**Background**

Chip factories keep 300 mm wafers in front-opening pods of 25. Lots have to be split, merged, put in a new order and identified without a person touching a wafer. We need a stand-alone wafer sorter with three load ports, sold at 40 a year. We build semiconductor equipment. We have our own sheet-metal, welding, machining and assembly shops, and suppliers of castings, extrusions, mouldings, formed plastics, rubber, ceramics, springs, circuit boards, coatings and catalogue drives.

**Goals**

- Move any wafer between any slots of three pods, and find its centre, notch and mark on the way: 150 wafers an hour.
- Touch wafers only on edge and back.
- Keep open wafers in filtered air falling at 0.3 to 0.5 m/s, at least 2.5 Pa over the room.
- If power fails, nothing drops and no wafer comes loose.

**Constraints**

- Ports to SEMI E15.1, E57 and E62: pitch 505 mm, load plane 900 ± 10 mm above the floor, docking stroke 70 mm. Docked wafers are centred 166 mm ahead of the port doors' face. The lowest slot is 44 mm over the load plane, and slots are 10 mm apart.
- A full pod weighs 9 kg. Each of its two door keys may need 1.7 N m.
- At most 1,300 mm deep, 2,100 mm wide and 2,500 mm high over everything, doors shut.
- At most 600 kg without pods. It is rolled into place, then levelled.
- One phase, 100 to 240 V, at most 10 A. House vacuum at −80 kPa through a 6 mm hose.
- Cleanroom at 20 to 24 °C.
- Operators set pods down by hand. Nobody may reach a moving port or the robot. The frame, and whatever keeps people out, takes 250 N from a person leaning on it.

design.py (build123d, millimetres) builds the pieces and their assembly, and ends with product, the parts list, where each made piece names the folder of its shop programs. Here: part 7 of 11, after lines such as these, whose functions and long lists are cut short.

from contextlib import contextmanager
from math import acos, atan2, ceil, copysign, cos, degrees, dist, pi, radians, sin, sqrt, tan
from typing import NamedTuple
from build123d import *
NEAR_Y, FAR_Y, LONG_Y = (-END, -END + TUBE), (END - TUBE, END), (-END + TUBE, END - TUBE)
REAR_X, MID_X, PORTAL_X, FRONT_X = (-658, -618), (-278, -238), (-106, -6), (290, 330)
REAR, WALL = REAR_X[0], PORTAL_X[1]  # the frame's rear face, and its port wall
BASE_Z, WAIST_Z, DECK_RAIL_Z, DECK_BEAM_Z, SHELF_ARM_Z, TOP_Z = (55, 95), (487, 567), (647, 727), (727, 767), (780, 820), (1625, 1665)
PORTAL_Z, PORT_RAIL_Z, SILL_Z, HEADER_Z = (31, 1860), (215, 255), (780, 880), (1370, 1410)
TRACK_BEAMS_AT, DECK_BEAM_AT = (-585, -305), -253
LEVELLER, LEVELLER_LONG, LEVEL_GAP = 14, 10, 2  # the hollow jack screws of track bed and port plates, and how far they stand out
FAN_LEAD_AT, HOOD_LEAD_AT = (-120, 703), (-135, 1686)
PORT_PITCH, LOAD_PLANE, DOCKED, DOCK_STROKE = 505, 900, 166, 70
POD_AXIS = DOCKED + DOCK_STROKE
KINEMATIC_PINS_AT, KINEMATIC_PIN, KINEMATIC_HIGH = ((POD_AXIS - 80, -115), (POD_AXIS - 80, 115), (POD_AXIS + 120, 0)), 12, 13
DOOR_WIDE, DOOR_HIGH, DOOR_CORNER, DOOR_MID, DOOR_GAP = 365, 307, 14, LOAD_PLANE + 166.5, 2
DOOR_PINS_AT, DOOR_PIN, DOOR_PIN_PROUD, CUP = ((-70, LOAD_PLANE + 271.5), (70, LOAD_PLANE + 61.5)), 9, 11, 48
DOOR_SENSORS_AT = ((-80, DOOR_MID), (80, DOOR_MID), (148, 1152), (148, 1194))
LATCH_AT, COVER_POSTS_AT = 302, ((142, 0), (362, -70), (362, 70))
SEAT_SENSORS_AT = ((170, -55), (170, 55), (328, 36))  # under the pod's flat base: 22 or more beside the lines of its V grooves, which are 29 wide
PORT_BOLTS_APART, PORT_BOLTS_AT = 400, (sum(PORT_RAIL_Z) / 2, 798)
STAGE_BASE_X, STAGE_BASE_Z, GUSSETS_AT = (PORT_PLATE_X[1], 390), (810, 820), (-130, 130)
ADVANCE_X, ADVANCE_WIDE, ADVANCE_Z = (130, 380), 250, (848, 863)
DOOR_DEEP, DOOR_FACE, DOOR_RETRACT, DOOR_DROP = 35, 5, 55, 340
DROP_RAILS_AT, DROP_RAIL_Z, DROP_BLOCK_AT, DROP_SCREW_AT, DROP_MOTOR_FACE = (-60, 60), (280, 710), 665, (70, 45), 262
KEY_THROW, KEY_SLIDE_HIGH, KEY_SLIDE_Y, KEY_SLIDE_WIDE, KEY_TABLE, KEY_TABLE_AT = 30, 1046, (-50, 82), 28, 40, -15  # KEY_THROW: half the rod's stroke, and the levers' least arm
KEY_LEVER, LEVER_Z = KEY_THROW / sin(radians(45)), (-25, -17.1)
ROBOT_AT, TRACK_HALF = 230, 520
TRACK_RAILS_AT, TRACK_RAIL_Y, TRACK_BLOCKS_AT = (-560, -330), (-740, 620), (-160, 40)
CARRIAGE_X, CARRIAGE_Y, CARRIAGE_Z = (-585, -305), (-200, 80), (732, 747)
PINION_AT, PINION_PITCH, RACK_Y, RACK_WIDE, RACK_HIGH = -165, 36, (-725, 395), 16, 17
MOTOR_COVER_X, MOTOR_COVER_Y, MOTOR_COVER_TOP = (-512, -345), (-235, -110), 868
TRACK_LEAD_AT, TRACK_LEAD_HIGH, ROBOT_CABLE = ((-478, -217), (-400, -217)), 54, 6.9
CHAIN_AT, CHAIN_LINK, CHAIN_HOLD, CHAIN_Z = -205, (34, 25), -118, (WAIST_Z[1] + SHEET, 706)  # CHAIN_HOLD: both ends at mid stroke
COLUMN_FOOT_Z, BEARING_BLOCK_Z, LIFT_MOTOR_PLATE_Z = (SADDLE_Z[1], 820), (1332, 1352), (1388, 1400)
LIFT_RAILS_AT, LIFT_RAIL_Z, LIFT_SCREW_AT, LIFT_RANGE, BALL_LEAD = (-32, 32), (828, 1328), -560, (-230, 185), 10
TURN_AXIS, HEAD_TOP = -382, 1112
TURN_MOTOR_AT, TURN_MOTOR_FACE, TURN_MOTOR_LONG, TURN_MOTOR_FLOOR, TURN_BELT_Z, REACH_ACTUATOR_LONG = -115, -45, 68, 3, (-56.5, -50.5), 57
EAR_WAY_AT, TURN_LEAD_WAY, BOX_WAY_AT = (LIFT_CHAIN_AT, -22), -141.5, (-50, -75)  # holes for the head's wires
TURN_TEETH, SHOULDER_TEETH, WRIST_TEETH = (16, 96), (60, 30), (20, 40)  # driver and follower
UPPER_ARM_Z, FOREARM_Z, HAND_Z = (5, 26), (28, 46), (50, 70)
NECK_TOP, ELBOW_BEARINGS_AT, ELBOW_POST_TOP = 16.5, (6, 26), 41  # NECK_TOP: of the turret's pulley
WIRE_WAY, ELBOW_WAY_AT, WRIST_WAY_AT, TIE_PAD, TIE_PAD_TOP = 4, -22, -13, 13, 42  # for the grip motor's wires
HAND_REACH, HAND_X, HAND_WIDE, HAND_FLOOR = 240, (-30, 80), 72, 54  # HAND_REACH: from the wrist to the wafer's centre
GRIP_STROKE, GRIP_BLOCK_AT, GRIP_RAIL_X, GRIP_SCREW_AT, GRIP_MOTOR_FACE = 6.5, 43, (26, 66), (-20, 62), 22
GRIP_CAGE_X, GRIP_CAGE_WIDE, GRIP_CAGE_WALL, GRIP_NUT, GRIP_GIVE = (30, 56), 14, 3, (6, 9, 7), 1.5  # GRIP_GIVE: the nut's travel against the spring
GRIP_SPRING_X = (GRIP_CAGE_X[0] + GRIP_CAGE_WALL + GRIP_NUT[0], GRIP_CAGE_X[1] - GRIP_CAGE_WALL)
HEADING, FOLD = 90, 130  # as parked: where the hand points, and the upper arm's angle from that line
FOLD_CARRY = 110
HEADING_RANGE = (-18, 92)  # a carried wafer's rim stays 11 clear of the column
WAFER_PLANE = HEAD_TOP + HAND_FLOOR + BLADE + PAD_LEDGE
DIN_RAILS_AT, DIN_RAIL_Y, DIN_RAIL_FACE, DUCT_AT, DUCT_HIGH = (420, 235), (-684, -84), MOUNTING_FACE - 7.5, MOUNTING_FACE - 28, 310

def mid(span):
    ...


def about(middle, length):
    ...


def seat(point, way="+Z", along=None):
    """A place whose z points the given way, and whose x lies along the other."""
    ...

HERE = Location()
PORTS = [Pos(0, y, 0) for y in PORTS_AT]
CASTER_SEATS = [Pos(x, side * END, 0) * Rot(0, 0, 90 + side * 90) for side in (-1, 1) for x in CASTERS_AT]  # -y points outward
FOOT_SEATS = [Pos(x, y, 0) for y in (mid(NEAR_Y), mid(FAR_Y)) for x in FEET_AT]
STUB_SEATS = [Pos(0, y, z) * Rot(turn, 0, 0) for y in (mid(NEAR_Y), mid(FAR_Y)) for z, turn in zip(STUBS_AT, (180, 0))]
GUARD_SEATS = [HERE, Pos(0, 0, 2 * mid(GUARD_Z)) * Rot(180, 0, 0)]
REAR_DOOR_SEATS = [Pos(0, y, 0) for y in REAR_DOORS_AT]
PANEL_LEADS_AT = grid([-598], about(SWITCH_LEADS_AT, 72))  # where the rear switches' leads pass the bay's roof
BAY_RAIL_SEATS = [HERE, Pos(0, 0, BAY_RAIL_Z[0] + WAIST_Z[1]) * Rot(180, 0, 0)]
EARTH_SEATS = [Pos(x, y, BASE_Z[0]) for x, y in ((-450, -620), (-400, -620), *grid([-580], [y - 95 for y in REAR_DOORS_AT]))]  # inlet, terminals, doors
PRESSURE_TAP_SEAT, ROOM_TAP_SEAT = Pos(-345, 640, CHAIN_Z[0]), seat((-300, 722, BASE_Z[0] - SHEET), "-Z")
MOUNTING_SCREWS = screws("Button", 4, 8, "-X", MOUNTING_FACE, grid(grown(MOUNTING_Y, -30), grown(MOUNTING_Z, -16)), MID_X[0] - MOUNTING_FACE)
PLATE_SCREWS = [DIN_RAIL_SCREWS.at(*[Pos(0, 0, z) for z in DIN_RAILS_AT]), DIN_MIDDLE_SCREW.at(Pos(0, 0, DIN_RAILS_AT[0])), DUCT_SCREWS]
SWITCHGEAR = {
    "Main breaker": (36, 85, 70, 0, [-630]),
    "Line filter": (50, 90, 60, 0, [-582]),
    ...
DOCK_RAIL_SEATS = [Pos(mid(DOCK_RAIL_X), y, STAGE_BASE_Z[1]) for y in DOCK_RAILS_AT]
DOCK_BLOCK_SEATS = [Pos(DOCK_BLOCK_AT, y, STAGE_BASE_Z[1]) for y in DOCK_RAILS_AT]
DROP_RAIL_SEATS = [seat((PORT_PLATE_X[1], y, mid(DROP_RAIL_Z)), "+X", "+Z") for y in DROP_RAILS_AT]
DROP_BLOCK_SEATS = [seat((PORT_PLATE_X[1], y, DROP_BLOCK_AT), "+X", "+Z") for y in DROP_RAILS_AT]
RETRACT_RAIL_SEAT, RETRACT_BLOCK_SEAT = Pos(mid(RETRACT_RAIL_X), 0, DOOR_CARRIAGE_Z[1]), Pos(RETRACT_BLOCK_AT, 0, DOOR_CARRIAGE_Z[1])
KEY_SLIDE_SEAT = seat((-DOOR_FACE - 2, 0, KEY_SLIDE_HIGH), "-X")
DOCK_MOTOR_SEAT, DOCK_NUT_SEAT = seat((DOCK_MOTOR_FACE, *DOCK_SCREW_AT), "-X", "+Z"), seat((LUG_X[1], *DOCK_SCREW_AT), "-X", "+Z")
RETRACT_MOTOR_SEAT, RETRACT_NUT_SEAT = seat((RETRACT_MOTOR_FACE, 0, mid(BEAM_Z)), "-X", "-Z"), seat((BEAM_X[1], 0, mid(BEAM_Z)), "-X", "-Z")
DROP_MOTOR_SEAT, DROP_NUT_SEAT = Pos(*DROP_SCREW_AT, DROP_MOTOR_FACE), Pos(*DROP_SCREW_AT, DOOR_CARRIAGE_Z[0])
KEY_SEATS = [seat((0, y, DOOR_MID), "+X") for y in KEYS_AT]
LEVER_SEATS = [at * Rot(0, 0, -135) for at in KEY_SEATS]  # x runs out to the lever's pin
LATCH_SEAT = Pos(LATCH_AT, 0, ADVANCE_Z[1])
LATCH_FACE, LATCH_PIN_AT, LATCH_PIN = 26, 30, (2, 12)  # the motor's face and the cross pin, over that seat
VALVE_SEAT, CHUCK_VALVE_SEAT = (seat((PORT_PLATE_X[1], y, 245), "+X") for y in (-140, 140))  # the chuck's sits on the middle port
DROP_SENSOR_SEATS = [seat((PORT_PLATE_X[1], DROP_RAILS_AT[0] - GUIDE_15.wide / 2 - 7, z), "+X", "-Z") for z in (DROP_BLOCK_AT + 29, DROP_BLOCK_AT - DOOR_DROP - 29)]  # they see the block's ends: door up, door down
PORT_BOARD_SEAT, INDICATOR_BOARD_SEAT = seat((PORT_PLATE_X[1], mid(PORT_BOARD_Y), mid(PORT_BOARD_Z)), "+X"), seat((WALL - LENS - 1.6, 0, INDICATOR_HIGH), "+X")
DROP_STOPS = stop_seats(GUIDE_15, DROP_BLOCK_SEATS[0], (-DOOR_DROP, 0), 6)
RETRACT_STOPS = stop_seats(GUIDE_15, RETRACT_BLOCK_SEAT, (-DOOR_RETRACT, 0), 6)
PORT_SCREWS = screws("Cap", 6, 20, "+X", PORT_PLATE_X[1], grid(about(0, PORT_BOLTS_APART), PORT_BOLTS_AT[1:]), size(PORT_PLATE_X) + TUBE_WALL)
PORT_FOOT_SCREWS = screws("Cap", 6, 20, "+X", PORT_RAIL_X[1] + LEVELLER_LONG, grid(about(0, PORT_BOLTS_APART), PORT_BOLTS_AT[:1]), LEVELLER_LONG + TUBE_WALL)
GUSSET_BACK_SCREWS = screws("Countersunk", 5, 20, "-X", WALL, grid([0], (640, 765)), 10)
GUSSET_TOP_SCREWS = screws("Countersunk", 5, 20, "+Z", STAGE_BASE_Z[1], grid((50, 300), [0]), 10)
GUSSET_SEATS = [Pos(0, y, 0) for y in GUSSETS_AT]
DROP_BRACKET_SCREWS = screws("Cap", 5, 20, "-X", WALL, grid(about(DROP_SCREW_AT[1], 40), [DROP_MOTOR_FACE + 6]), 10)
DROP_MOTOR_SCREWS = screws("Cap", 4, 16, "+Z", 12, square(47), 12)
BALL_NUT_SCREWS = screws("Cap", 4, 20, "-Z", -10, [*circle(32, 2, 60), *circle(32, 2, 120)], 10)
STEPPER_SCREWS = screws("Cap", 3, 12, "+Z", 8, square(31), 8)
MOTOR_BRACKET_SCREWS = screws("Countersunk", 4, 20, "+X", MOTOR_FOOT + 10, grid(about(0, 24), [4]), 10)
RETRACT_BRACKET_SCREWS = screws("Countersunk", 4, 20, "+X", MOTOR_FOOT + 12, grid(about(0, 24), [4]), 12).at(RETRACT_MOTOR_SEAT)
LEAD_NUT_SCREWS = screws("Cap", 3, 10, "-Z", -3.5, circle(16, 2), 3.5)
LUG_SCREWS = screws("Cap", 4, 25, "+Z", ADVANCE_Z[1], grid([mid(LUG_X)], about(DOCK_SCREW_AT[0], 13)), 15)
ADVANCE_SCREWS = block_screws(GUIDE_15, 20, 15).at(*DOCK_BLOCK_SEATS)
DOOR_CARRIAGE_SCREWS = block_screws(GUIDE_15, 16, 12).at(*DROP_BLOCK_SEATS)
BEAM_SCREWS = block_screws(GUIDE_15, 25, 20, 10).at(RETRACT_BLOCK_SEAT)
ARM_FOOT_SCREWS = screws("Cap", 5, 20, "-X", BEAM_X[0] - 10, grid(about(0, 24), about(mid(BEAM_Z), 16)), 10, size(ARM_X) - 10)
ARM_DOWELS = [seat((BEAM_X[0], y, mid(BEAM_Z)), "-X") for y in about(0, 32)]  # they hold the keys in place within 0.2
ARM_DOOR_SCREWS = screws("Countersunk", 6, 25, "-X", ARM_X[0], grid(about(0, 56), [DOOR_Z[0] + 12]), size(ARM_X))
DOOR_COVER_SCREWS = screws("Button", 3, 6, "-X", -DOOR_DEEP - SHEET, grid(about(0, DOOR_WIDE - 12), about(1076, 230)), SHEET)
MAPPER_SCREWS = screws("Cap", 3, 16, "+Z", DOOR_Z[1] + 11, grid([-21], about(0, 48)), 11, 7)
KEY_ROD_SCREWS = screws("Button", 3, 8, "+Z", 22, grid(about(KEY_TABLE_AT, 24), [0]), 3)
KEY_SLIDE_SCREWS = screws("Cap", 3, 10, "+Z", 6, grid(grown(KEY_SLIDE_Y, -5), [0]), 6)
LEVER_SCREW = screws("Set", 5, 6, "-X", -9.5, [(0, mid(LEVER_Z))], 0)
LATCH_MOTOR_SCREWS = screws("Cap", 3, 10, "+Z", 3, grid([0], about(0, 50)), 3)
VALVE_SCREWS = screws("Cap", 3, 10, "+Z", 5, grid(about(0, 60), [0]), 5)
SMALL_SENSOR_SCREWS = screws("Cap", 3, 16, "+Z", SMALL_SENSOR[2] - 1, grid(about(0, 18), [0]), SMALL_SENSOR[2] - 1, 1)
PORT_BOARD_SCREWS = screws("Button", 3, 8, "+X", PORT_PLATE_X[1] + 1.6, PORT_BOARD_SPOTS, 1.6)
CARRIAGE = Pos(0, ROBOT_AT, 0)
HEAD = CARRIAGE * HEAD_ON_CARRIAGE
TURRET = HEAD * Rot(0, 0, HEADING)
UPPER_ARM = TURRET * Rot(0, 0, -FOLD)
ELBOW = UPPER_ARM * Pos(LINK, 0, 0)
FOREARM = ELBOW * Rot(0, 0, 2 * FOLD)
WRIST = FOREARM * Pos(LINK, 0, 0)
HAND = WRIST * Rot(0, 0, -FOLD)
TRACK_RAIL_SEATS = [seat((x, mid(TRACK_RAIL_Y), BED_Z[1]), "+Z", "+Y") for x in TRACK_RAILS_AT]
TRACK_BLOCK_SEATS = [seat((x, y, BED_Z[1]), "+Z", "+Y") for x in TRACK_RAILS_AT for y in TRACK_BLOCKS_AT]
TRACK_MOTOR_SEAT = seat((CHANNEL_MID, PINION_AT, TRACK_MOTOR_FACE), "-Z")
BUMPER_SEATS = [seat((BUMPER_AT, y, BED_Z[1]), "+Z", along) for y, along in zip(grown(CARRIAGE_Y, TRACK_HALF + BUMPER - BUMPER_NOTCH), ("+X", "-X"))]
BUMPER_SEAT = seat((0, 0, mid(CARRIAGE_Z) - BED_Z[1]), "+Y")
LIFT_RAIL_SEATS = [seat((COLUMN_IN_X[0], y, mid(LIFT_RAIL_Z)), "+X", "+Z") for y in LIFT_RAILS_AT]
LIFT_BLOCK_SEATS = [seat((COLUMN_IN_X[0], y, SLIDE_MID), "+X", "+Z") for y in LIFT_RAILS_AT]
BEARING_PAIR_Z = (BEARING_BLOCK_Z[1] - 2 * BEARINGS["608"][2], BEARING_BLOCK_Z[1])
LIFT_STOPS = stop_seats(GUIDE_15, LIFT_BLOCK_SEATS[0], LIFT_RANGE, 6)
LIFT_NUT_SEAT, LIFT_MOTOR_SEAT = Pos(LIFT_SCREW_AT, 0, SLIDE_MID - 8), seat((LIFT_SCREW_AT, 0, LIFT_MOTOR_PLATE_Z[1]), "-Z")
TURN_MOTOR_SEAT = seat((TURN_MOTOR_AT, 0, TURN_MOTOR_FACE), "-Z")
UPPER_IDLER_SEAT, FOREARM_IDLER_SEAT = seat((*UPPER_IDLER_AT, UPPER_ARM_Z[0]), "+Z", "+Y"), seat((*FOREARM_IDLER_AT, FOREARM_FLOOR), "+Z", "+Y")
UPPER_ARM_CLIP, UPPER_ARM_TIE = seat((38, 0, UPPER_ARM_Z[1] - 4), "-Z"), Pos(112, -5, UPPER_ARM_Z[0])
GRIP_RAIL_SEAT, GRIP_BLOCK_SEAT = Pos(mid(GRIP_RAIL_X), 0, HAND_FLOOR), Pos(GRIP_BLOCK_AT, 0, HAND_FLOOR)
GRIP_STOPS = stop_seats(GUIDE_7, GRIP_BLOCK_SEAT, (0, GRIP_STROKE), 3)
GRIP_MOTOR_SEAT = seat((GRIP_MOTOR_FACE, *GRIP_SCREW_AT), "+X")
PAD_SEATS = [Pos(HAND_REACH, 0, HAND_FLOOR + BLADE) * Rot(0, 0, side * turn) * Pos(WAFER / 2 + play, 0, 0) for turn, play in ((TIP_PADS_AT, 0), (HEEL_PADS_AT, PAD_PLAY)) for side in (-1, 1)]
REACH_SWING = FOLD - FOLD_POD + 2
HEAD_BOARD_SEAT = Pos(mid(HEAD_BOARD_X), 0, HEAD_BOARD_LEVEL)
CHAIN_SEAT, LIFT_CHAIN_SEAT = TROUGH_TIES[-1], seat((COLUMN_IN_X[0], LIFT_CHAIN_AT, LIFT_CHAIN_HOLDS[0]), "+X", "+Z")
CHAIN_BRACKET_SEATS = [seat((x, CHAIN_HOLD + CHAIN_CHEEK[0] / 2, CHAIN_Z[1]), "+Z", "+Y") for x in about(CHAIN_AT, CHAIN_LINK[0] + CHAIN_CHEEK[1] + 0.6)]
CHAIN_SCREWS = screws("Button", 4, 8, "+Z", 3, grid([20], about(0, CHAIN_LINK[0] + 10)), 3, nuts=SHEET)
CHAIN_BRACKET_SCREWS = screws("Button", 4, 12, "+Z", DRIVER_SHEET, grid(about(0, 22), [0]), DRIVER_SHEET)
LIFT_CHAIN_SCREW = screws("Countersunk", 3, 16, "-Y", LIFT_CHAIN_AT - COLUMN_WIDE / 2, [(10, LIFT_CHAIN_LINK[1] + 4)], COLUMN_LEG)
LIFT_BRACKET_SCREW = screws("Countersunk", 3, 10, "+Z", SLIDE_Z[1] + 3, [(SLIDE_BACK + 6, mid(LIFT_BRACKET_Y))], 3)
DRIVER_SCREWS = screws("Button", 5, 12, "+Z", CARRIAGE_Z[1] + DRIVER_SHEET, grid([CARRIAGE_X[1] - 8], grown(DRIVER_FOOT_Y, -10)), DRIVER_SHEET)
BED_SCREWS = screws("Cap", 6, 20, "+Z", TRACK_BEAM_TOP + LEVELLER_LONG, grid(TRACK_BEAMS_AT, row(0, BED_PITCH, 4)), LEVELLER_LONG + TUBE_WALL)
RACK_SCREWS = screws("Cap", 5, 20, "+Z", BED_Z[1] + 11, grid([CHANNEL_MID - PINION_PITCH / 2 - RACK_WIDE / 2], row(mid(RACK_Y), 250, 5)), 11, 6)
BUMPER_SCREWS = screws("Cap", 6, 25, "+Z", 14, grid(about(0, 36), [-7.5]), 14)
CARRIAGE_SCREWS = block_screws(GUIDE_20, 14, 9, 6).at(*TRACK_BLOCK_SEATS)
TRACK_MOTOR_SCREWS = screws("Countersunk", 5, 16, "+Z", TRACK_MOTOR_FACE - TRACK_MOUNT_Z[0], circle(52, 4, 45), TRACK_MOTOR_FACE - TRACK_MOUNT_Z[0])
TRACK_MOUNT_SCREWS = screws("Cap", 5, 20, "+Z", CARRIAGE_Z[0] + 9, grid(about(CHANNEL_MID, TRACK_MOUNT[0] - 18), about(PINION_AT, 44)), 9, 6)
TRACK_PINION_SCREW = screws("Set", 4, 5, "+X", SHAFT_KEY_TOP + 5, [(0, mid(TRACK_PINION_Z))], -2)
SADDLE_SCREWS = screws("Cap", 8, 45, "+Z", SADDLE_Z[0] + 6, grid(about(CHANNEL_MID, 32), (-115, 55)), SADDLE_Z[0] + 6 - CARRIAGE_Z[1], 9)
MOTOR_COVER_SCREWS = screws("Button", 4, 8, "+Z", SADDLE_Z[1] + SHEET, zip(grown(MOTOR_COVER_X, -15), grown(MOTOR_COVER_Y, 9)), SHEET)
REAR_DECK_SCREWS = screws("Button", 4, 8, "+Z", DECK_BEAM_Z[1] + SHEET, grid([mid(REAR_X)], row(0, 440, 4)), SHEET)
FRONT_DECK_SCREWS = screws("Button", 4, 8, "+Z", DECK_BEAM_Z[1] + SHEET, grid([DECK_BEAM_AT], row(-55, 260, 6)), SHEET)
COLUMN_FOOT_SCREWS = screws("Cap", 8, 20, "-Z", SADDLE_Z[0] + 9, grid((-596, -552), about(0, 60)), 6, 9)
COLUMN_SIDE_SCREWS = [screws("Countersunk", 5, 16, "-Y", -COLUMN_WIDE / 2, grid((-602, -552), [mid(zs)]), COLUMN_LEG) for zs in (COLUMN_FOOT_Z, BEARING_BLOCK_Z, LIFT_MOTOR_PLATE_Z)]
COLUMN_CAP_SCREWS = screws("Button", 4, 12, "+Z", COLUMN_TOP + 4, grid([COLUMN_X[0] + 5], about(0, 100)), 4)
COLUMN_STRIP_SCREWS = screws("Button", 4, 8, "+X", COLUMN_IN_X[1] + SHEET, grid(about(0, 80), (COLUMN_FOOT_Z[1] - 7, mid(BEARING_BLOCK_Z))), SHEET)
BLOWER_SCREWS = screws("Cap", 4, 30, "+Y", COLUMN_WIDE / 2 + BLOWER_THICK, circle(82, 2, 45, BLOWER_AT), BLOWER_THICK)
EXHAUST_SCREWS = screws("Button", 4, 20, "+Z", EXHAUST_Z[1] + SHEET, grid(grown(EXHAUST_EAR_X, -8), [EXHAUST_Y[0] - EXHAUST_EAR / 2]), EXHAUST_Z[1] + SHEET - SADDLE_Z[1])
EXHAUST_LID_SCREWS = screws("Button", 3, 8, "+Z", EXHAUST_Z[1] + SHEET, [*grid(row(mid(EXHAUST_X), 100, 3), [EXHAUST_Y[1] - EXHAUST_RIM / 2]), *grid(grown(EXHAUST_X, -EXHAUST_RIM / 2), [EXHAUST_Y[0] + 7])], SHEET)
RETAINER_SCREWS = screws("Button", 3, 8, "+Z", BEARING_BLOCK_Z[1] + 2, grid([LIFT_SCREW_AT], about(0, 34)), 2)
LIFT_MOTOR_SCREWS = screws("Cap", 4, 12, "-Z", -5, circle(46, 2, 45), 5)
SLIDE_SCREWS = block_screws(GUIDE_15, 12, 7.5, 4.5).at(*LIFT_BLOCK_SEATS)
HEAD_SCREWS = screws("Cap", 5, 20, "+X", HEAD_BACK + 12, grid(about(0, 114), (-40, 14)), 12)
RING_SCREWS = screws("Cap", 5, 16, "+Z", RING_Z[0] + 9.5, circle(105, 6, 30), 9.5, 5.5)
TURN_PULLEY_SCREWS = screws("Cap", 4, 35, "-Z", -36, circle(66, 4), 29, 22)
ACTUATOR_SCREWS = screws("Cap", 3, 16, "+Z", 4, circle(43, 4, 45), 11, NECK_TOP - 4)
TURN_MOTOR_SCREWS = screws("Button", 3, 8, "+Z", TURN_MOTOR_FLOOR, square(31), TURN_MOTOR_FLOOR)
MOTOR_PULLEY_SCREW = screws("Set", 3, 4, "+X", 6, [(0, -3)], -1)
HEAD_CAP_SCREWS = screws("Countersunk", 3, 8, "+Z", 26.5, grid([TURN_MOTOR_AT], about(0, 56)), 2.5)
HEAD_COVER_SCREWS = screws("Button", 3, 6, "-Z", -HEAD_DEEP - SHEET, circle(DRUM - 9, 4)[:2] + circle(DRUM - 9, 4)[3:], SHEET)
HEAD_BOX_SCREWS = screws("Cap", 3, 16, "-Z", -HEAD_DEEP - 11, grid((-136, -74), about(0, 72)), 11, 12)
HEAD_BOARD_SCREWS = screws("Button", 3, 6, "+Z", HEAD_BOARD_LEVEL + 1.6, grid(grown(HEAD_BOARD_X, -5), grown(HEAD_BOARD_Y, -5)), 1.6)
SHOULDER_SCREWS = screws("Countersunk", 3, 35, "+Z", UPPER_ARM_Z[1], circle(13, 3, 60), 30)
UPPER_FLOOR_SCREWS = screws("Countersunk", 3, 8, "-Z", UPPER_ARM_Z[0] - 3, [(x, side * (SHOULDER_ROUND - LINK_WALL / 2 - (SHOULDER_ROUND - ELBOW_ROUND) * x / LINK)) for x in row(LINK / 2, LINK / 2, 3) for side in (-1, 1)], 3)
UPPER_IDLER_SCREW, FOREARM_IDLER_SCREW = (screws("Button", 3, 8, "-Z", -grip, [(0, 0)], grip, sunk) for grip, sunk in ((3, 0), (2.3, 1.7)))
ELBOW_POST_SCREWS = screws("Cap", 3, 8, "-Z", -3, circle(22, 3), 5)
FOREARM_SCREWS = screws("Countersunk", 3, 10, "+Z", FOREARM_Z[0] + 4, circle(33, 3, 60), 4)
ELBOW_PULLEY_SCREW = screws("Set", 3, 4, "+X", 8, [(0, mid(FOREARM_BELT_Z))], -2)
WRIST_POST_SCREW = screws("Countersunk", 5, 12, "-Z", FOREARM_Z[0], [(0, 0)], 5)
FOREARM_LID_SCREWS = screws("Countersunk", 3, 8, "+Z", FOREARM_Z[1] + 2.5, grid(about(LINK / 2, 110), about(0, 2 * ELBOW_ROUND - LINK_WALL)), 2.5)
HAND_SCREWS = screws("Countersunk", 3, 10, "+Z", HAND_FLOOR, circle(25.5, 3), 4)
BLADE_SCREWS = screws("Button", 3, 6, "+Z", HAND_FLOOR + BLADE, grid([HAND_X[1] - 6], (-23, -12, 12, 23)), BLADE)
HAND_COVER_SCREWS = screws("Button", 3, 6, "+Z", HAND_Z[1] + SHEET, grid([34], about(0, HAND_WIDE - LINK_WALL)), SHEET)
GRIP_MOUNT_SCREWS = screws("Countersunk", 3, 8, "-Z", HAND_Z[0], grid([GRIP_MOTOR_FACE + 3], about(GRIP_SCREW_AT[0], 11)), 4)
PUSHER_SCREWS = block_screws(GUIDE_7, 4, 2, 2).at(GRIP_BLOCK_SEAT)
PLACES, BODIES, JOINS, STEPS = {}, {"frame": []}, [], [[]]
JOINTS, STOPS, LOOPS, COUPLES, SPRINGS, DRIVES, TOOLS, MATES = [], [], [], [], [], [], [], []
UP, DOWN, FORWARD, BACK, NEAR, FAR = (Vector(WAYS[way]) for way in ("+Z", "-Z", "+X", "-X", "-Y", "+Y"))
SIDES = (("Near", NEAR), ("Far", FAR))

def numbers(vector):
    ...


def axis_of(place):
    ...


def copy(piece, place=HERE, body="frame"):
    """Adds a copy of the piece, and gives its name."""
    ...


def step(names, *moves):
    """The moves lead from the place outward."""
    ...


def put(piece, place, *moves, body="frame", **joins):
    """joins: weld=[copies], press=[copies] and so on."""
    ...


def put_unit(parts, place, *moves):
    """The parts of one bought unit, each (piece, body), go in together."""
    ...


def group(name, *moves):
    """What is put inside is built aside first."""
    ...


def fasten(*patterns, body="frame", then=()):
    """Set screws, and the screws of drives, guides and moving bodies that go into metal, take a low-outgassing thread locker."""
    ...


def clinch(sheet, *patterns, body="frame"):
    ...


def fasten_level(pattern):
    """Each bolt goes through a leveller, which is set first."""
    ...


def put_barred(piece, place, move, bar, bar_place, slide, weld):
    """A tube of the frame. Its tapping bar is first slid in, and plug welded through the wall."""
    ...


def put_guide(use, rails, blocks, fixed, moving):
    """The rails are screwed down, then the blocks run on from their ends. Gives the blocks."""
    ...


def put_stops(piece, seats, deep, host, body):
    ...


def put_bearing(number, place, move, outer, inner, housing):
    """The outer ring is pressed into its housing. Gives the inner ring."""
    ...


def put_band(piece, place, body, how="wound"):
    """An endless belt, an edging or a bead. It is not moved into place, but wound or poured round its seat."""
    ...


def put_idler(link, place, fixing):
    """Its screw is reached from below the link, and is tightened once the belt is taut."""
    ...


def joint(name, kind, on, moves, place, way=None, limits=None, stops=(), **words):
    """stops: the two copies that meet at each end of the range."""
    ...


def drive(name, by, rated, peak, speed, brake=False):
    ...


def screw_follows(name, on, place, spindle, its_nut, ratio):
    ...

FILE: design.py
def assemble_frame():
    ends = []
    for k, (side, out) in enumerate(SIDES):
        def spun(about_x=None, about_z=None):
            """The far copy is the near one, turned over about its own length."""
            return HERE if side == "Near" else Pos(0, 0, 2 * mid(about_x)) * Rot(180, 0, 0) if about_x else Pos(2 * mid(about_z), 0, 0) * Rot(0, 0, 180)
        way = out * 60
        rear = put(f"{side} rear post", HERE, *[way] * k, weld=[e["base"] for e in ends])
        rear_foot = put("Rear foot rail", spun(BASE_Z), way, weld=[rear])
        stud = put("End stud", spun(about_z=MID_X), way, weld=[rear_foot])
        waist = put(f"{side} cabinet rail", HERE, way, weld=[rear, stud])
        deck = put(f"{side} deck rail", HERE, way, weld=[rear])
        top = put("Top end rail", spun(TOP_Z), way, weld=[rear])
        portal = put_barred(f"{side} portal post", HERE, way, "Guard bar", GUARD_SEATS[k], UP * 1000, weld=[rear_foot, waist, deck, top])
        front_foot = put("Front foot rail", spun(BASE_Z), way, weld=[portal])
        apron = put(f"{side} apron rail", HERE, way, weld=[portal])
        front = put("Front post", spun(about_z=FRONT_X), way, weld=[front_foot, apron])
        put(f"{side} shelf arm", HERE, way, weld=[portal, front])
        for n, rail in enumerate((rear_foot, front_foot)):
            put("Stub", STUB_SEATS[2 * k + n], way, weld=[front])
            put("Foot boss", FOOT_SEATS[2 * k + n], UP * 60, weld=[rail])
            put("Caster pad", CASTER_SEATS[2 * k + n], way, weld=[rail])
        ends.append(dict(rear=rear, foot=rear_foot, stud=stud, waist=waist, deck=deck, portal=portal, front=front))
        if side == "Near":
            ends[0]["base"] = put("Rear base rail", HERE, BACK * 60, weld=[rear])

    def across_to(piece, place, move, *members):
        return put(piece, place, move, weld=[e[m] for e in ends for m in members])
    toe_rail = across_to("Rear base rail", Pos(FRONT_X[0] - REAR, 0, 0), FORWARD * 200, "front")
    bay_rails = [across_to("Bay rail", BAY_RAIL_SEATS[0], UP * 1900, "foot", "stud"), across_to("Bay rail", BAY_RAIL_SEATS[1], UP * 1400, "waist")]
    put("Cable tray", HERE, FORWARD * 10, UP * 1900, weld=bay_rails[:1])
    for place in [Pos(x - TRACK_BEAMS_AT[0], 0, 0) for x in TRACK_BEAMS_AT]:
        put_barred("Track beam", place, UP * 1300, "Track bar", place, FAR * 1500, weld=[e["deck"] for e in ends])
    across_to("Front deck beam", HERE, UP * 200, "deck")
    post = put("Door post", HERE, BACK * 60, weld=[ends[0]["base"]])
    waist_rail = across_to("Rear waist rail", HERE, BACK * 60, "rear")
    JOINS.append([waist_rail, post, "weld"])
    put("Rear mullion", HERE, BACK * 60, weld=[across_to(piece, HERE, BACK * 60, "rear") for piece in ("Rear deck beam", "Rear top rail")])
    _, sill = (put_barred(piece, HERE, FORWARD * 550, "Port bar", Pos(x, 0, z - PORT_BOLTS_AT[0]), FAR * 1500, weld=[e["portal"] for e in ends])
               for piece, x, z in zip(("Port rail", "Sill"), (0, LEVEL_GAP), PORT_BOLTS_AT))
    header, _ = (across_to(piece, HERE, FORWARD * 550, "portal") for piece in ("Header", "Front top rail"))
    for place in PORTS[:2]:
        put("Mullion", place, FORWARD * 550, weld=[sill, header])
    for y, end in zip((mid(NEAR_Y), mid(FAR_Y)), ends):
        put("Post cap", Pos(mid(PORTAL_X), y, PORTAL_Z[1]), UP * 20, press=[end["portal"]])
    floor = put("Floor", HERE, DOWN * 10, BACK * 1100, weld=[ends[0]["base"], toe_rail, bay_rails[0]])
    with group("bay roof", UP * 10, BACK * 520):
        roof = put("Bay roof", HERE, weld=[waist_rail, bay_rails[1]])
        clinch(roof, CHAIN_SCREWS.at(CHAIN_SEAT))
    for place in EARTH_SEATS:
        put("Earth stud", place, UP * 60, BACK * 300, weld=[floor])
    JOINS.append([put_band("Edge guard", HERE, "frame"), roof, "clamp"])
    put("Rail grommet", seat((FAN_LEAD_AT[0], NEAR_Y[1], FAN_LEAD_AT[1]), "+Y"), FAR * 10, snap=[ends[0]["deck"]])
    put("Pressure tap", PRESSURE_TAP_SEAT, UP * 10, snap=[roof])
    put("Pressure tap", ROOM_TAP_SEAT, DOWN * 10, snap=[floor])
    for spot in PANEL_LEADS_AT:
        put("Small grommet", Pos(*spot, CHAIN_Z[0]), UP * 10, snap=[roof])
    for k, place in enumerate(FOOT_SEATS):
        with group(f"foot {k + 1}", DOWN * 70):
            put("Levelling foot", place)
            put("Lock nut M16", place * Pos(0, 0, BASE_Z[0] - 3 - 14.8), UP * 80)


def assemble_electrics():
    for k, place in enumerate(REAR_DOOR_SEATS):
        with group(("power plate", "control plate")[k], BACK * 450):
            put("Mounting plate", place)
            rails = [put("Din rail", place * Pos(0, 0, z), BACK * 20) for z in DIN_RAILS_AT]
            put("Wire duct", place, BACK * 20)
            fasten(*[s.at(place) for s in PLATE_SCREWS])
            for piece, (*_, rail, spots) in SWITCHGEAR.items():
                for y in [y for y in spots if (y > 0) == k]:
                    put(piece, Pos(DIN_RAIL_FACE, y, DIN_RAILS_AT[rail]), FAR * 700, clamp=[rails[rail]])
        fasten(MOUNTING_SCREWS.at(place))


def assemble_track():
    motor_seat = CARRIAGE * TRACK_MOTOR_SEAT
    with group("track", UP * 1250):
        put("Track bed", HERE)
        rack = put("Rack", HERE, UP * 30)
        fasten(RACK_SCREWS)
        put_guide("Track", TRACK_RAIL_SEATS, [CARRIAGE * place for place in TRACK_BLOCK_SEATS], "frame", "carriage")
        bumpers = []
        for place in BUMPER_SEATS:
            put("Bumper block", place, UP * 50)
            fasten(BUMPER_SCREWS.at(place))
            bumpers.append(put("Bumper", place * BUMPER_SEAT, axis_of(place * BUMPER_SEAT) * 20))
    fasten_level(BED_SCREWS)
    with group("carriage", UP * 1200):
        plate = put("Carriage plate", CARRIAGE, body="carriage")
        with group("track drive", NEAR * 90):
            pinion = put("Track pinion", motor_seat, body="track pinion")
            motor = put_unit([("Track motor case", "carriage"), ("Track motor shaft", "track pinion")], motor_seat, UP * 30)
            fasten(TRACK_PINION_SCREW.at(motor_seat), body="track pinion")
            put("Track motor mount", CARRIAGE, DOWN * 40, body="carriage")
            fasten(TRACK_MOTOR_SCREWS.at(motor_seat), body="carriage")
        fasten(TRACK_MOUNT_SCREWS.at(CARRIAGE), body="carriage")
    with group("chain driver", FORWARD * 18, DOWN * 26, FORWARD * 80, UP * 1200):
        put("Chain driver", CARRIAGE, body="carriage")
        step([copy("Chain bracket", CARRIAGE * place, "carriage") for place in CHAIN_BRACKET_SEATS], DOWN * 10)
        fasten(CHAIN_BRACKET_SCREWS.at(*CHAIN_BRACKET_SEATS).at(CARRIAGE), body="carriage")
    fasten(CARRIAGE_SCREWS.at(CARRIAGE), DRIVER_SCREWS.at(CARRIAGE), body="carriage")
    put("Track chain", CHAIN_SEAT, FAR * 300, UP * 1350)
    fasten(CHAIN_SCREWS.at(CHAIN_SEAT))
    put("Rear deck", HERE, UP * 150, FORWARD * 100, UP * 1000)
    put("Front deck", HERE, UP * 1150)
    fasten(REAR_DECK_SCREWS, FRONT_DECK_SCREWS)
    joint("track", "slide", "frame", "carriage", CARRIAGE * Pos(mid(TRACK_RAILS_AT), 0, CARRIAGE_Z[0]), FAR, about(-ROBOT_AT, 2 * TRACK_HALF), [(plate, b) for b in bumpers])
    joint("track pinion", "hinge", "carriage", "track pinion", motor_seat, UP)
    COUPLES.append({"follows": "track pinion", "drive": "track", "ratio": round(360 / (pi * PINION_PITCH), 4), "between": [pinion, rack], "unit": True})
    drive("track", motor, 160, 480, 1000)  # 0.64 N m x 5 x 0.9 at a radius of 18

def assemble_port(n, at):
    stage, carriage, door, rod = (f"{part} {n}" for part in ("stage", "door carriage", "door", "key rod"))
    dock, drop, retract, keys, latch = (f"{move} {n}" for move in ("dock", "door lift", "door retract", "keys", "pod latch"))

    def here(places):
        return [at * place for place in places]

    def lead_motor(use, place, body, name, move):
        with group(f"{name} motor", move):
            put("Motor bracket", place, body=body)
            motor = put_unit([(f"{use} motor case", body), (f"{use} screw", f"{name} screw")], place, FORWARD * 120)
            fasten(STEPPER_SCREWS.at(place), body=body)
        return motor
    with group(f"port {n}", FORWARD * 520):
        plate = put("Port plate", at)
        drop_blocks = put_guide("Drop", here(DROP_RAIL_SEATS), here(DROP_BLOCK_SEATS), "frame", carriage)
        drop_stops = put_stops("Stop pin", here(DROP_STOPS), 10, plate, "frame")
        step([copy("Drop sensor", place) for place in here(DROP_SENSOR_SEATS)], FORWARD * 40)
        fasten(SMALL_SENSOR_SCREWS.at(*here(DROP_SENSOR_SEATS)))
        host = put("Door carriage", at, FORWARD * 40, body=carriage)
        fasten(DOOR_CARRIAGE_SCREWS.at(at), body=carriage)
        drop_nut = put("Drop nut", at * DROP_NUT_SEAT, DOWN * 45, body=carriage)
        fasten(BALL_NUT_SCREWS.at(at * DROP_NUT_SEAT), body=carriage)
        retract_blocks = put_guide("Retract", [at * RETRACT_RAIL_SEAT], [at * RETRACT_BLOCK_SEAT], carriage, door)
        retract_stops = put_stops("Stop pin", here(RETRACT_STOPS), 10, host, carriage)
        with group(f"door beam {n}", FORWARD * 250):
            put_stops("Small pin", here(ARM_DOWELS), 5, put("Door beam", at, body=door), door)
            retract_nut = put("Retract nut", at * RETRACT_NUT_SEAT, FORWARD * 20, body=door)
            fasten(LEAD_NUT_SCREWS.at(at * RETRACT_NUT_SEAT), body=door)
        fasten(BEAM_SCREWS.at(at), body=door)
        retract_motor = lead_motor("Retract", at * RETRACT_MOTOR_SEAT, carriage, retract, FORWARD * 120)
        fasten(RETRACT_BRACKET_SCREWS.at(at), body=carriage)
        put("Drop motor bracket", at, FORWARD * 40)
        for place in here(GUSSET_SEATS):
            put("Gusset", place, FORWARD * 250)
        fasten(DROP_BRACKET_SCREWS.at(at), GUSSET_BACK_SCREWS.at(*here(GUSSET_SEATS)))
        with group(f"stage base {n}", UP * 100):
            base = put("Stage base", at)
            put_bearing("608", at * Pos(*DROP_SCREW_AT, STAGE_BASE_Z[0]), DOWN * 20, "frame", f"{drop} screw", base)
        fasten(GUSSET_TOP_SCREWS.at(*here(GUSSET_SEATS)))
        drop_motor = put_unit([("Drop motor case", "frame"), ("Drop screw", f"{drop} screw")], at * DROP_MOTOR_SEAT, DOWN * 620)
        JOINS.append([drop_motor[1], BODIES[f"{drop} screw"][0], "press"])
        fasten(DROP_MOTOR_SCREWS.at(at * DROP_MOTOR_SEAT))
        put_guide("Dock", here(DOCK_RAIL_SEATS), here(DOCK_BLOCK_SEATS), "frame", stage)
        with group(f"advance plate {n}", BACK * 10, UP * 130):
            advance = put("Advance plate", at, body=stage)
            lug = put("Dock lug", at, DOWN * 20, body=stage)
            dock_nut = put("Dock nut", at * DOCK_NUT_SEAT, FORWARD * 20, body=stage)
            fasten(LUG_SCREWS.at(at), LEAD_NUT_SCREWS.at(at * DOCK_NUT_SEAT), body=stage)
            latch_motor = [copy("Latch motor case", at * LATCH_SEAT, stage), copy("Latch motor shaft", at * LATCH_SEAT * Pos(0, 0, LATCH_FACE), latch)]
            step(latch_motor, UP * 20)
            put("Pod latch", at * LATCH_SEAT, UP * 20, body=latch)
            put("Latch pin", at * LATCH_SEAT * seat((-LATCH_PIN[1] / 2, 0, LATCH_PIN_AT), "+X"), FORWARD * 15, body=latch, press=latch_motor[1:])
            fasten(LATCH_MOTOR_SCREWS.at(at * LATCH_SEAT), body=stage)
            pins = []
            for letter, spot in zip("abc", KINEMATIC_PINS_AT):
                with group(f"kinematic pin {n}{letter}", UP * 20):
                    pins.append(put("Kinematic pin", at * Pos(*spot, LOAD_PLANE), body=stage))
                    put("Pin nut", at * Pos(*spot, ADVANCE_Z[1]), DOWN * 20, body=stage)
            for piece, spots in (("Seat sensor", SEAT_SENSORS_AT), ("Cover standoff", COVER_POSTS_AT)):
                step([copy(piece, at * Pos(*spot, ADVANCE_Z[1]), stage) for spot in spots], UP * 70)
        fasten(ADVANCE_SCREWS.at(at), body=stage)
        dock_motor = lead_motor("Dock", at * DOCK_MOTOR_SEAT, "frame", dock, FORWARD * 220)
        fasten(MOTOR_BRACKET_SCREWS.at(at * DOCK_MOTOR_SEAT))
        for place in here([VALVE_SEAT, *[CHUCK_VALVE_SEAT] * (n == 2)]):
            put("Vacuum valve", place, FORWARD * 60)
            fasten(VALVE_SCREWS.at(place))
        if n == len(PORTS):
            put("Vacuum reservoir", at * CHUCK_VALVE_SEAT, FORWARD * 80)
            fasten(VALVE_SCREWS.at(at * CHUCK_VALVE_SEAT))
        put("Port board", at * PORT_BOARD_SEAT, FORWARD * 60)
        fasten(PORT_BOARD_SCREWS.at(at))
    fasten(PORT_SCREWS.at(at))
    fasten_level(PORT_FOOT_SCREWS.at(at))

    with group(f"port door {n}", BACK * 59, UP * 1150):
        shell = put("Port door", at, body=door)
        key_slide = put_unit([("Key slide case", door), ("Key slide table", rod)], at * KEY_SLIDE_SEAT, BACK * 40)
        fasten(KEY_SLIDE_SCREWS.at(at * KEY_SLIDE_SEAT), body=door)
        step([copy("Door sensor", at * seat((0, *spot), "+X"), door) for spot in DOOR_SENSORS_AT], BACK * 40)
        for spot in DOOR_PINS_AT:
            for piece in ("Suction cup", "Registration pin"):
                put(piece, at * seat((0, *spot), "+X"), FORWARD * 30, body=door)
        for side, key_seat, lever_seat in zip("ab", here(KEY_SEATS), here(LEVER_SEATS)):
            key = f"key {n}{side}"
            put("Key bush", key_seat, FORWARD * 25, body=door, press=[shell])
            put("Latch key", key_seat, FORWARD * 30, body=key)
            pin_seat = lever_seat * Pos(KEY_LEVER, 0, -30)
            with group(f"lever {n}{side}", BACK * 25):
                put("Small pin", pin_seat, BACK * 10, body=key, press=[put("Key lever", lever_seat, body=key)])
            fasten(LEVER_SCREW.at(lever_seat), body=key)
            LOOPS.append({"type": "slot", "between": [rod, key], "at": numbers((pin_seat * Pos(0, 0, 2.5)).position), "axis": numbers(FORWARD), "along": numbers(UP)})
        put("Key rod", at, BACK * 15, body=rod)
        fasten(KEY_ROD_SCREWS.at(at * KEY_SLIDE_SEAT), body=rod)
        for piece, move in (("Mapping sensor", UP), ("Door cover", BACK), ("Door arm", BACK)):
            put(piece, at, move * 20, body=door)
        fasten(DOOR_COVER_SCREWS.at(at), ARM_DOOR_SCREWS.at(at), MAPPER_SCREWS.at(at), body=door)
    fasten(ARM_FOOT_SCREWS.at(at), body=door)

    joint(dock, "slide", "frame", stage, at * DOCK_NUT_SEAT, BACK, (0, DOCK_STROKE), [(lug, base)] * 2)
    screw_follows(dock, "frame", at * DOCK_MOTOR_SEAT, dock_motor[1], dock_nut, -360 / 4)
    joint(latch, "hinge", stage, latch, at * LATCH_SEAT, UP, (0, 90))
    joint(drop, "slide", "frame", carriage, at * DROP_NUT_SEAT, DOWN, (0, DOOR_DROP), [(drop_blocks[0], pin) for pin in drop_stops[::-1]], after={retract: DOOR_RETRACT})
    screw_follows(drop, "frame", at * DROP_MOTOR_SEAT, drop_motor[1], drop_nut, 360 / BALL_LEAD)
    joint(retract, "slide", carriage, door, at * RETRACT_NUT_SEAT, BACK, (0, DOOR_RETRACT), [(retract_blocks[0], pin) for pin in retract_stops[::-1]])
    screw_follows(retract, carriage, at * RETRACT_MOTOR_SEAT, retract_motor[1], retract_nut, -360 / 4)
    joint(keys, "slide", door, rod, at * KEY_SLIDE_SEAT, FAR, (0, 2 * KEY_THROW), [key_slide] * 2)
    for side, place in zip("ab", here(KEY_SEATS)):
        joint(f"key {n}{side}", "hinge", door, f"key {n}{side}", place)
    drive(dock, dock_motor, 150, 220, 60)  # 0.25 N m on a lead of 4, at 40%
    drive(retract, retract_motor, 150, 220, 60)
    drive(drop, drop_motor, 400, 600, 170, brake=True)  # 0.72 N m on a lead of 10, at 90%
    drive(keys, key_slide, 150, 180, 20)  # 2.25 N m a key at the ends of the turn, 1.85 after friction; a SEMI E62 pod needs 1.7 at most
    drive(latch, latch_motor, 0.8, 1.2, 120)
    TOOLS.append({"on": advance, "at": numbers((at * Pos(POD_AXIS, 0, LOAD_PLANE)).position), "payload_kg": 9})  # a full pod
    MATES.append([pins[0], "load port", numbers((at * Pos(POD_AXIS, 0, LOAD_PLANE)).position), numbers(UP)])
    MATES.append([shell, "port door", numbers((at * Pos(0, 0, DOOR_MID)).position), numbers(FORWARD)])


def assemble_ports():
    for n, at in enumerate(PORTS, 1):
        assemble_port(n, at)


def assemble_robot():
    motor_seat, screw_seat, ahead = HEAD * TURN_MOTOR_SEAT, CARRIAGE * Pos(LIFT_SCREW_AT, 0, 0), Plane(HAND).x_dir
    put("Neck", CARRIAGE, UP * 1200, body="carriage")
    with group("robot", UP * 110, FORWARD * 40, UP * 1000):
        column = put("Column", CARRIAGE, body="carriage")
        lift_blocks = put_guide("Lift", [CARRIAGE * place for place in LIFT_RAIL_SEATS], [CARRIAGE * place for place in LIFT_BLOCK_SEATS], "carriage", "head")
        lift_stops = put_stops("Stop pin", [CARRIAGE * place for place in LIFT_STOPS], 10, column, "carriage")
        put("Lift chain", CARRIAGE * LIFT_CHAIN_SEAT, FORWARD * 90, body="carriage")
        fasten(LIFT_CHAIN_SCREW.at(CARRIAGE * LIFT_CHAIN_SEAT), body="carriage")
        put("Lift slide", CARRIAGE, FORWARD * 70, body="head")
        put("Lift chain bracket", CARRIAGE, UP * 12, FORWARD * 70, body="head")
        fasten(SLIDE_SCREWS.at(CARRIAGE), LIFT_BRACKET_SCREW.at(CARRIAGE), body="head")
        lift_nut = put("Lift nut", CARRIAGE * LIFT_NUT_SEAT, DOWN * 40, FORWARD * 60, body="head")
        fasten(BALL_NUT_SCREWS.at(CARRIAGE * LIFT_NUT_SEAT), body="head")
        with group("lift screw", UP * 720):
            housing = put("Bearing block", CARRIAGE, body="carriage")
            rings = [put_bearing("608", screw_seat * Pos(0, 0, z), UP * 20, "carriage", "lift screw", housing) for z in (BEARING_PAIR_Z[0], mid(BEARING_PAIR_Z))]
            lift_screw = put("Lift screw", screw_seat, DOWN * 50, body="lift screw", press=rings)
            put("Bearing nut", screw_seat * Pos(0, 0, BEARING_BLOCK_Z[1]), UP * 30, body="lift screw")
            put("Bearing retainer", CARRIAGE, UP * 30, body="carriage")
            fasten(RETAINER_SCREWS.at(CARRIAGE), body="carriage")
            coupling = put("Coupling", screw_seat * Pos(0, 0, BEARING_BLOCK_Z[1] + 9.5), UP * 20, body="lift screw", clamp=[lift_screw])
        with group("column foot", DOWN * 50):
            foot = put("Column foot", CARRIAGE, body="carriage")
            JOINS.append([lift_screw, put_bearing("608", screw_seat * Pos(0, 0, COLUMN_FOOT_Z[1] - 7), UP * 15, "carriage", "lift screw", foot), "press"])
        with group("lift motor", UP * 140):
            put("Lift motor plate", CARRIAGE, body="carriage")
            lift_motor = put_unit([("Lift motor case", "carriage"), ("Lift motor shaft", "lift screw")], CARRIAGE * LIFT_MOTOR_SEAT, UP * 35)
            fasten(LIFT_MOTOR_SCREWS.at(CARRIAGE * LIFT_MOTOR_SEAT), body="carriage")
        JOINS.append([coupling, lift_motor[1], "clamp"])
        fasten(*[s.at(CARRIAGE) for near in COLUMN_SIDE_SCREWS for s in (near, near.far())], body="carriage")
        for piece, move, pattern in (("Column strip", UP * 730, COLUMN_STRIP_SCREWS), ("Column cap", UP * 10, COLUMN_CAP_SCREWS), ("Saddle", DOWN * 20, COLUMN_FOOT_SCREWS)):
            put(piece, CARRIAGE, move, body="carriage")
            fasten(pattern.at(CARRIAGE), body="carriage")
        for piece in ("Exhaust duct", "Exhaust lid"):
            put(piece, CARRIAGE, FAR * 90, body="carriage")
        fasten(EXHAUST_SCREWS.at(CARRIAGE), EXHAUST_LID_SCREWS.at(CARRIAGE), body="carriage")
        put("Column blower", CARRIAGE, UP * 5, FAR * 90, body="carriage")
        fasten(BLOWER_SCREWS.at(CARRIAGE), body="carriage")

        with group("head", FORWARD * 60):
            put("Head housing", HEAD, body="head")
            step([copy("Slewing outer ring", HEAD, "head"), copy("Slewing inner ring", TURRET, "turret")], UP * 50)
            with group("turn drive", UP * 100):
                pinion_seat = HEAD * Pos(TURN_MOTOR_AT, 0, TURN_BELT_Z[0] - 1)
                turn_pinion = put("Turn pinion", pinion_seat, body="turn pinion")
                turn_motor = put_unit([("Turn motor case", "head"), ("Turn motor shaft", "turn pinion")], motor_seat, UP * 25)
                fasten(MOTOR_PULLEY_SCREW.at(pinion_seat), body="turn pinion")
            fasten(RING_SCREWS.at(HEAD), TURN_MOTOR_SCREWS.at(motor_seat), body="head")
            with group("turret", UP * 100):
                turret = put("Turret", TURRET, body="turret")
                shoulder_ring = put_bearing("6804", TURRET * Pos(0, 0, 8), UP * 15, "turret", "upper arm", turret)
                put("Shoulder shaft", UPPER_ARM, DOWN * 40, body="upper arm", press=[shoulder_ring])
                actuator = [copy("Reach actuator case", TURRET, "turret"), copy("Reach actuator output", UPPER_ARM, "upper arm")]
                step(actuator, DOWN * 20)
                fasten(ACTUATOR_SCREWS.at(TURRET), body="turret")
            turn_pulley = put("Turn pulley", TURRET, DOWN * 50, body="turret")
            fasten(TURN_PULLEY_SCREWS.at(TURRET), body="turret")
            turn_belt = put_band("Turn belt", HEAD * Pos(TURN_MOTOR_AT, 0, 0), "head")
            put("Head cap", HEAD, UP * 10, body="head")
            put("Head cover", HEAD, DOWN * 10, body="head")
            with group("head box", DOWN * 20):
                box = put("Head box", HEAD, body="head")
                put("Cable bush", HEAD * seat((BOX_WAY_AT[0], 40, BOX_WAY_AT[1]), "+Y"), FAR * 12, body="head", press=[box])
                put("Head board", HEAD * HEAD_BOARD_SEAT, UP * 25, body="head")
                fasten(HEAD_BOARD_SCREWS.at(HEAD), body="head")
            fasten(HEAD_CAP_SCREWS.at(HEAD), HEAD_COVER_SCREWS.at(HEAD), HEAD_BOX_SCREWS.at(HEAD), body="head")
        fasten(HEAD_SCREWS.at(HEAD), body="head")

        with group("upper arm", UP * 40):
            floor = put("Upper arm floor", UPPER_ARM, body="upper arm")
            put("Wire bush", ELBOW * Pos(ELBOW_WAY_AT, 0, UPPER_ARM_Z[0]), UP * 10, body="upper arm", press=[floor])
            put_idler("upper arm", UPPER_ARM * UPPER_IDLER_SEAT, UPPER_IDLER_SCREW)
            post = put("Elbow post", ELBOW, DOWN * 50, body="upper arm")
            fasten(ELBOW_POST_SCREWS.at(ELBOW), body="upper arm")
            put("Post liner", ELBOW * Pos(0, 0, ELBOW_POST_TOP), UP * 10, body="upper arm", press=[post])
            with group("elbow hub", UP * 45):
                hub = put("Elbow hub", FOREARM, body="forearm")
                rings = [put_bearing("6800", ELBOW * Pos(0, 0, ELBOW_BEARINGS_AT[0]), DOWN * 10, "forearm", "upper arm", hub)]
                put("Bearing spacer", ELBOW, UP * 25, body="upper arm")
                rings.append(put_bearing("6800", ELBOW * Pos(0, 0, ELBOW_BEARINGS_AT[1]), UP * 10, "forearm", "upper arm", hub))
            JOINS.extend([post, ring, "press"] for ring in rings)
            upper_belt = put_band("Upper belt", UPPER_ARM, "upper arm")
            with group("upper arm shell", UP * 50):
                shell = put("Upper arm", UPPER_ARM, body="upper arm")
                put("Wire clip", UPPER_ARM * UPPER_ARM_CLIP * Rot(0, 0, 90), DOWN * 25, body="upper arm", glue=[shell])
            fasten(UPPER_FLOOR_SCREWS.at(UPPER_ARM), body="upper arm")
        fasten(SHOULDER_SCREWS.at(UPPER_ARM), body="upper arm")
        with group("forearm", UP * 60):
            put("Forearm", FOREARM, body="forearm")
            put_idler("forearm", FOREARM * FOREARM_IDLER_SEAT, FOREARM_IDLER_SCREW)
            with group("wrist", UP * 30):  # the post goes in while a sleeve can back the upper inner ring; the lower bearing is then pressed by both rings, against the post's head
                wrist_hub = put("Wrist hub", HAND, body="hand")
                upper_ring = put_bearing("6800", WRIST * Pos(0, 0, 43), UP * 15, "hand", "forearm", wrist_hub)
                wrist_post = put("Wrist post", WRIST, UP * 25, body="forearm", press=[upper_ring])
                JOINS.append([put_bearing("6800", WRIST * Pos(0, 0, 33), DOWN * 15, "hand", "forearm", wrist_hub), wrist_post, "press"])
            fasten(WRIST_POST_SCREW.at(WRIST), body="forearm")
        fasten(FOREARM_SCREWS.at(FOREARM), body="forearm")
        elbow_pulley = put("Elbow pulley", ELBOW, UP * 25, body="upper arm")
        fasten(ELBOW_PULLEY_SCREW.at(ELBOW), body="upper arm")
        forearm_belt = put_band("Forearm belt", FOREARM, "forearm")
        put("Forearm lid", FOREARM, UP * 15, body="forearm")
        fasten(FOREARM_LID_SCREWS.at(FOREARM), body="forearm")

        with group("hand", UP * 40):
            base = put("Hand base", HAND, body="hand")
            grip_blocks = put_guide("Grip", [HAND * GRIP_RAIL_SEAT], [HAND * GRIP_BLOCK_SEAT], "hand", "pusher")
            grip_stops = put_stops("Small pin", [HAND * place for place in GRIP_STOPS], 4, base, "hand")
            with group("blade", UP * 25):
                blade = put("Blade", HAND, body="hand")
                for place in PAD_SEATS:
                    put("Wafer pad", HAND * place, UP * 5, body="hand", glue=[blade])
            fasten(BLADE_SCREWS.at(HAND), body="hand")
            with group("grip drive", UP * 25):
                put("Grip motor mount", HAND, body="hand")
                grip_motor = put_unit([("Grip motor case", "hand"), ("Grip screw", "grip screw")], HAND * GRIP_MOTOR_SEAT, ahead * -40)
                with group("pusher", ahead * 35):
                    pusher = put("Pusher", HAND, body="pusher")
                    grip_nut = put("Grip nut", HAND, UP * 12, body="grip nut")
                    spring_seats = [HAND * seat((x, *GRIP_SCREW_AT), "+X") for x in GRIP_SPRING_X]
                    spring = put("Grip spring", spring_seats[0], UP * 12, body="pusher")
            fasten(GRIP_MOUNT_SCREWS.at(HAND), body="hand")
            fasten(PUSHER_SCREWS.at(HAND), body="pusher")
        fasten(HAND_SCREWS.at(HAND), body="hand")
        put("Hand cover", HAND, UP * 20, body="hand")
        fasten(HAND_COVER_SCREWS.at(HAND), body="hand")
    fasten(SADDLE_SCREWS.at(CARRIAGE), body="carriage", then=[FORWARD * 60])
    with group("motor cover", UP * 100):
        cover = put("Motor cover", CARRIAGE, body="carriage")
        for piece, spot in zip(("Relief grommet", "Small grommet"), TRACK_LEAD_AT):
            put(piece, CARRIAGE * Pos(*spot, MOTOR_COVER_TOP), UP * 10, body="carriage", snap=[cover])
    fasten(MOTOR_COVER_SCREWS.at(CARRIAGE), body="carriage")

    joint("lift", "slide", "carriage", "head", CARRIAGE * LIFT_NUT_SEAT, UP, LIFT_RANGE, [(lift_blocks[0], pin) for pin in lift_stops])
    screw_follows("lift", "carriage", screw_seat * Pos(0, 0, BEARING_BLOCK_Z[0]), lift_screw, lift_nut, -360 / BALL_LEAD)
    joint("turn", "hinge", "head", "turret", HEAD, UP, [h - HEADING for h in HEADING_RANGE], after={"reach": FOLD - FOLD_CARRY})
    joint("turn pinion", "hinge", "head", "turn pinion", motor_seat, UP)
    joint("reach", "hinge", "turret", "upper arm", HEAD, UP, (0, REACH_SWING), after={"track": -ROBOT_AT})
    joint("elbow", "hinge", "upper arm", "forearm", ELBOW, UP, (-2 * REACH_SWING, 0))
    joint("wrist", "hinge", "forearm", "hand", WRIST, UP, (0, REACH_SWING))
    joint("grip", "slide", "hand", "pusher", HAND * GRIP_BLOCK_SEAT, ahead, (0, GRIP_STROKE), [(grip_blocks[0], pin) for pin in grip_stops])
    screw_follows("grip", "hand", HAND * GRIP_MOTOR_SEAT, grip_motor[1], grip_nut, -360 / 0.5)
    joint("grip give", "slide", "pusher", "grip nut", spring_seats[0], ahead, (0, GRIP_GIVE), [(grip_nut, pusher)] * 2)
    SPRINGS.append({"copy": spring, "from": ["grip nut", numbers(spring_seats[0].position)], "to": ["pusher", numbers(spring_seats[1].position)]})
    COUPLES.append({"follows": "turn pinion", "drive": "turn", "between": [turn_pinion, turn_pulley], "belt": turn_belt})
    COUPLES.append({"follows": "elbow", "drive": "reach", "ratio": -SHOULDER_TEETH[0] / SHOULDER_TEETH[1], "between": [hub, turret], "belt": upper_belt})
    COUPLES.append({"follows": "wrist", "drive": "elbow", "ratio": -WRIST_TEETH[0] / WRIST_TEETH[1], "between": [wrist_hub, elbow_pulley], "belt": forearm_belt})
    drive("lift", lift_motor, 175, 520, 400, brake=True)  # 0.32 N m on a lead of 10, at 90%
    drive("turn", turn_motor, 2.4, 2.5, 240)  # 0.45 N m x 6 x 0.95
    drive("reach", actuator, 1.5, 3.3, 300)
    drive("grip", grip_motor, 5, 8, 12)
    TOOLS.append({"on": blade, "at": numbers((HAND * Pos(HAND_REACH, 0, WAFER_PLANE - HEAD_TOP)).position), "payload_kg": 0.13})
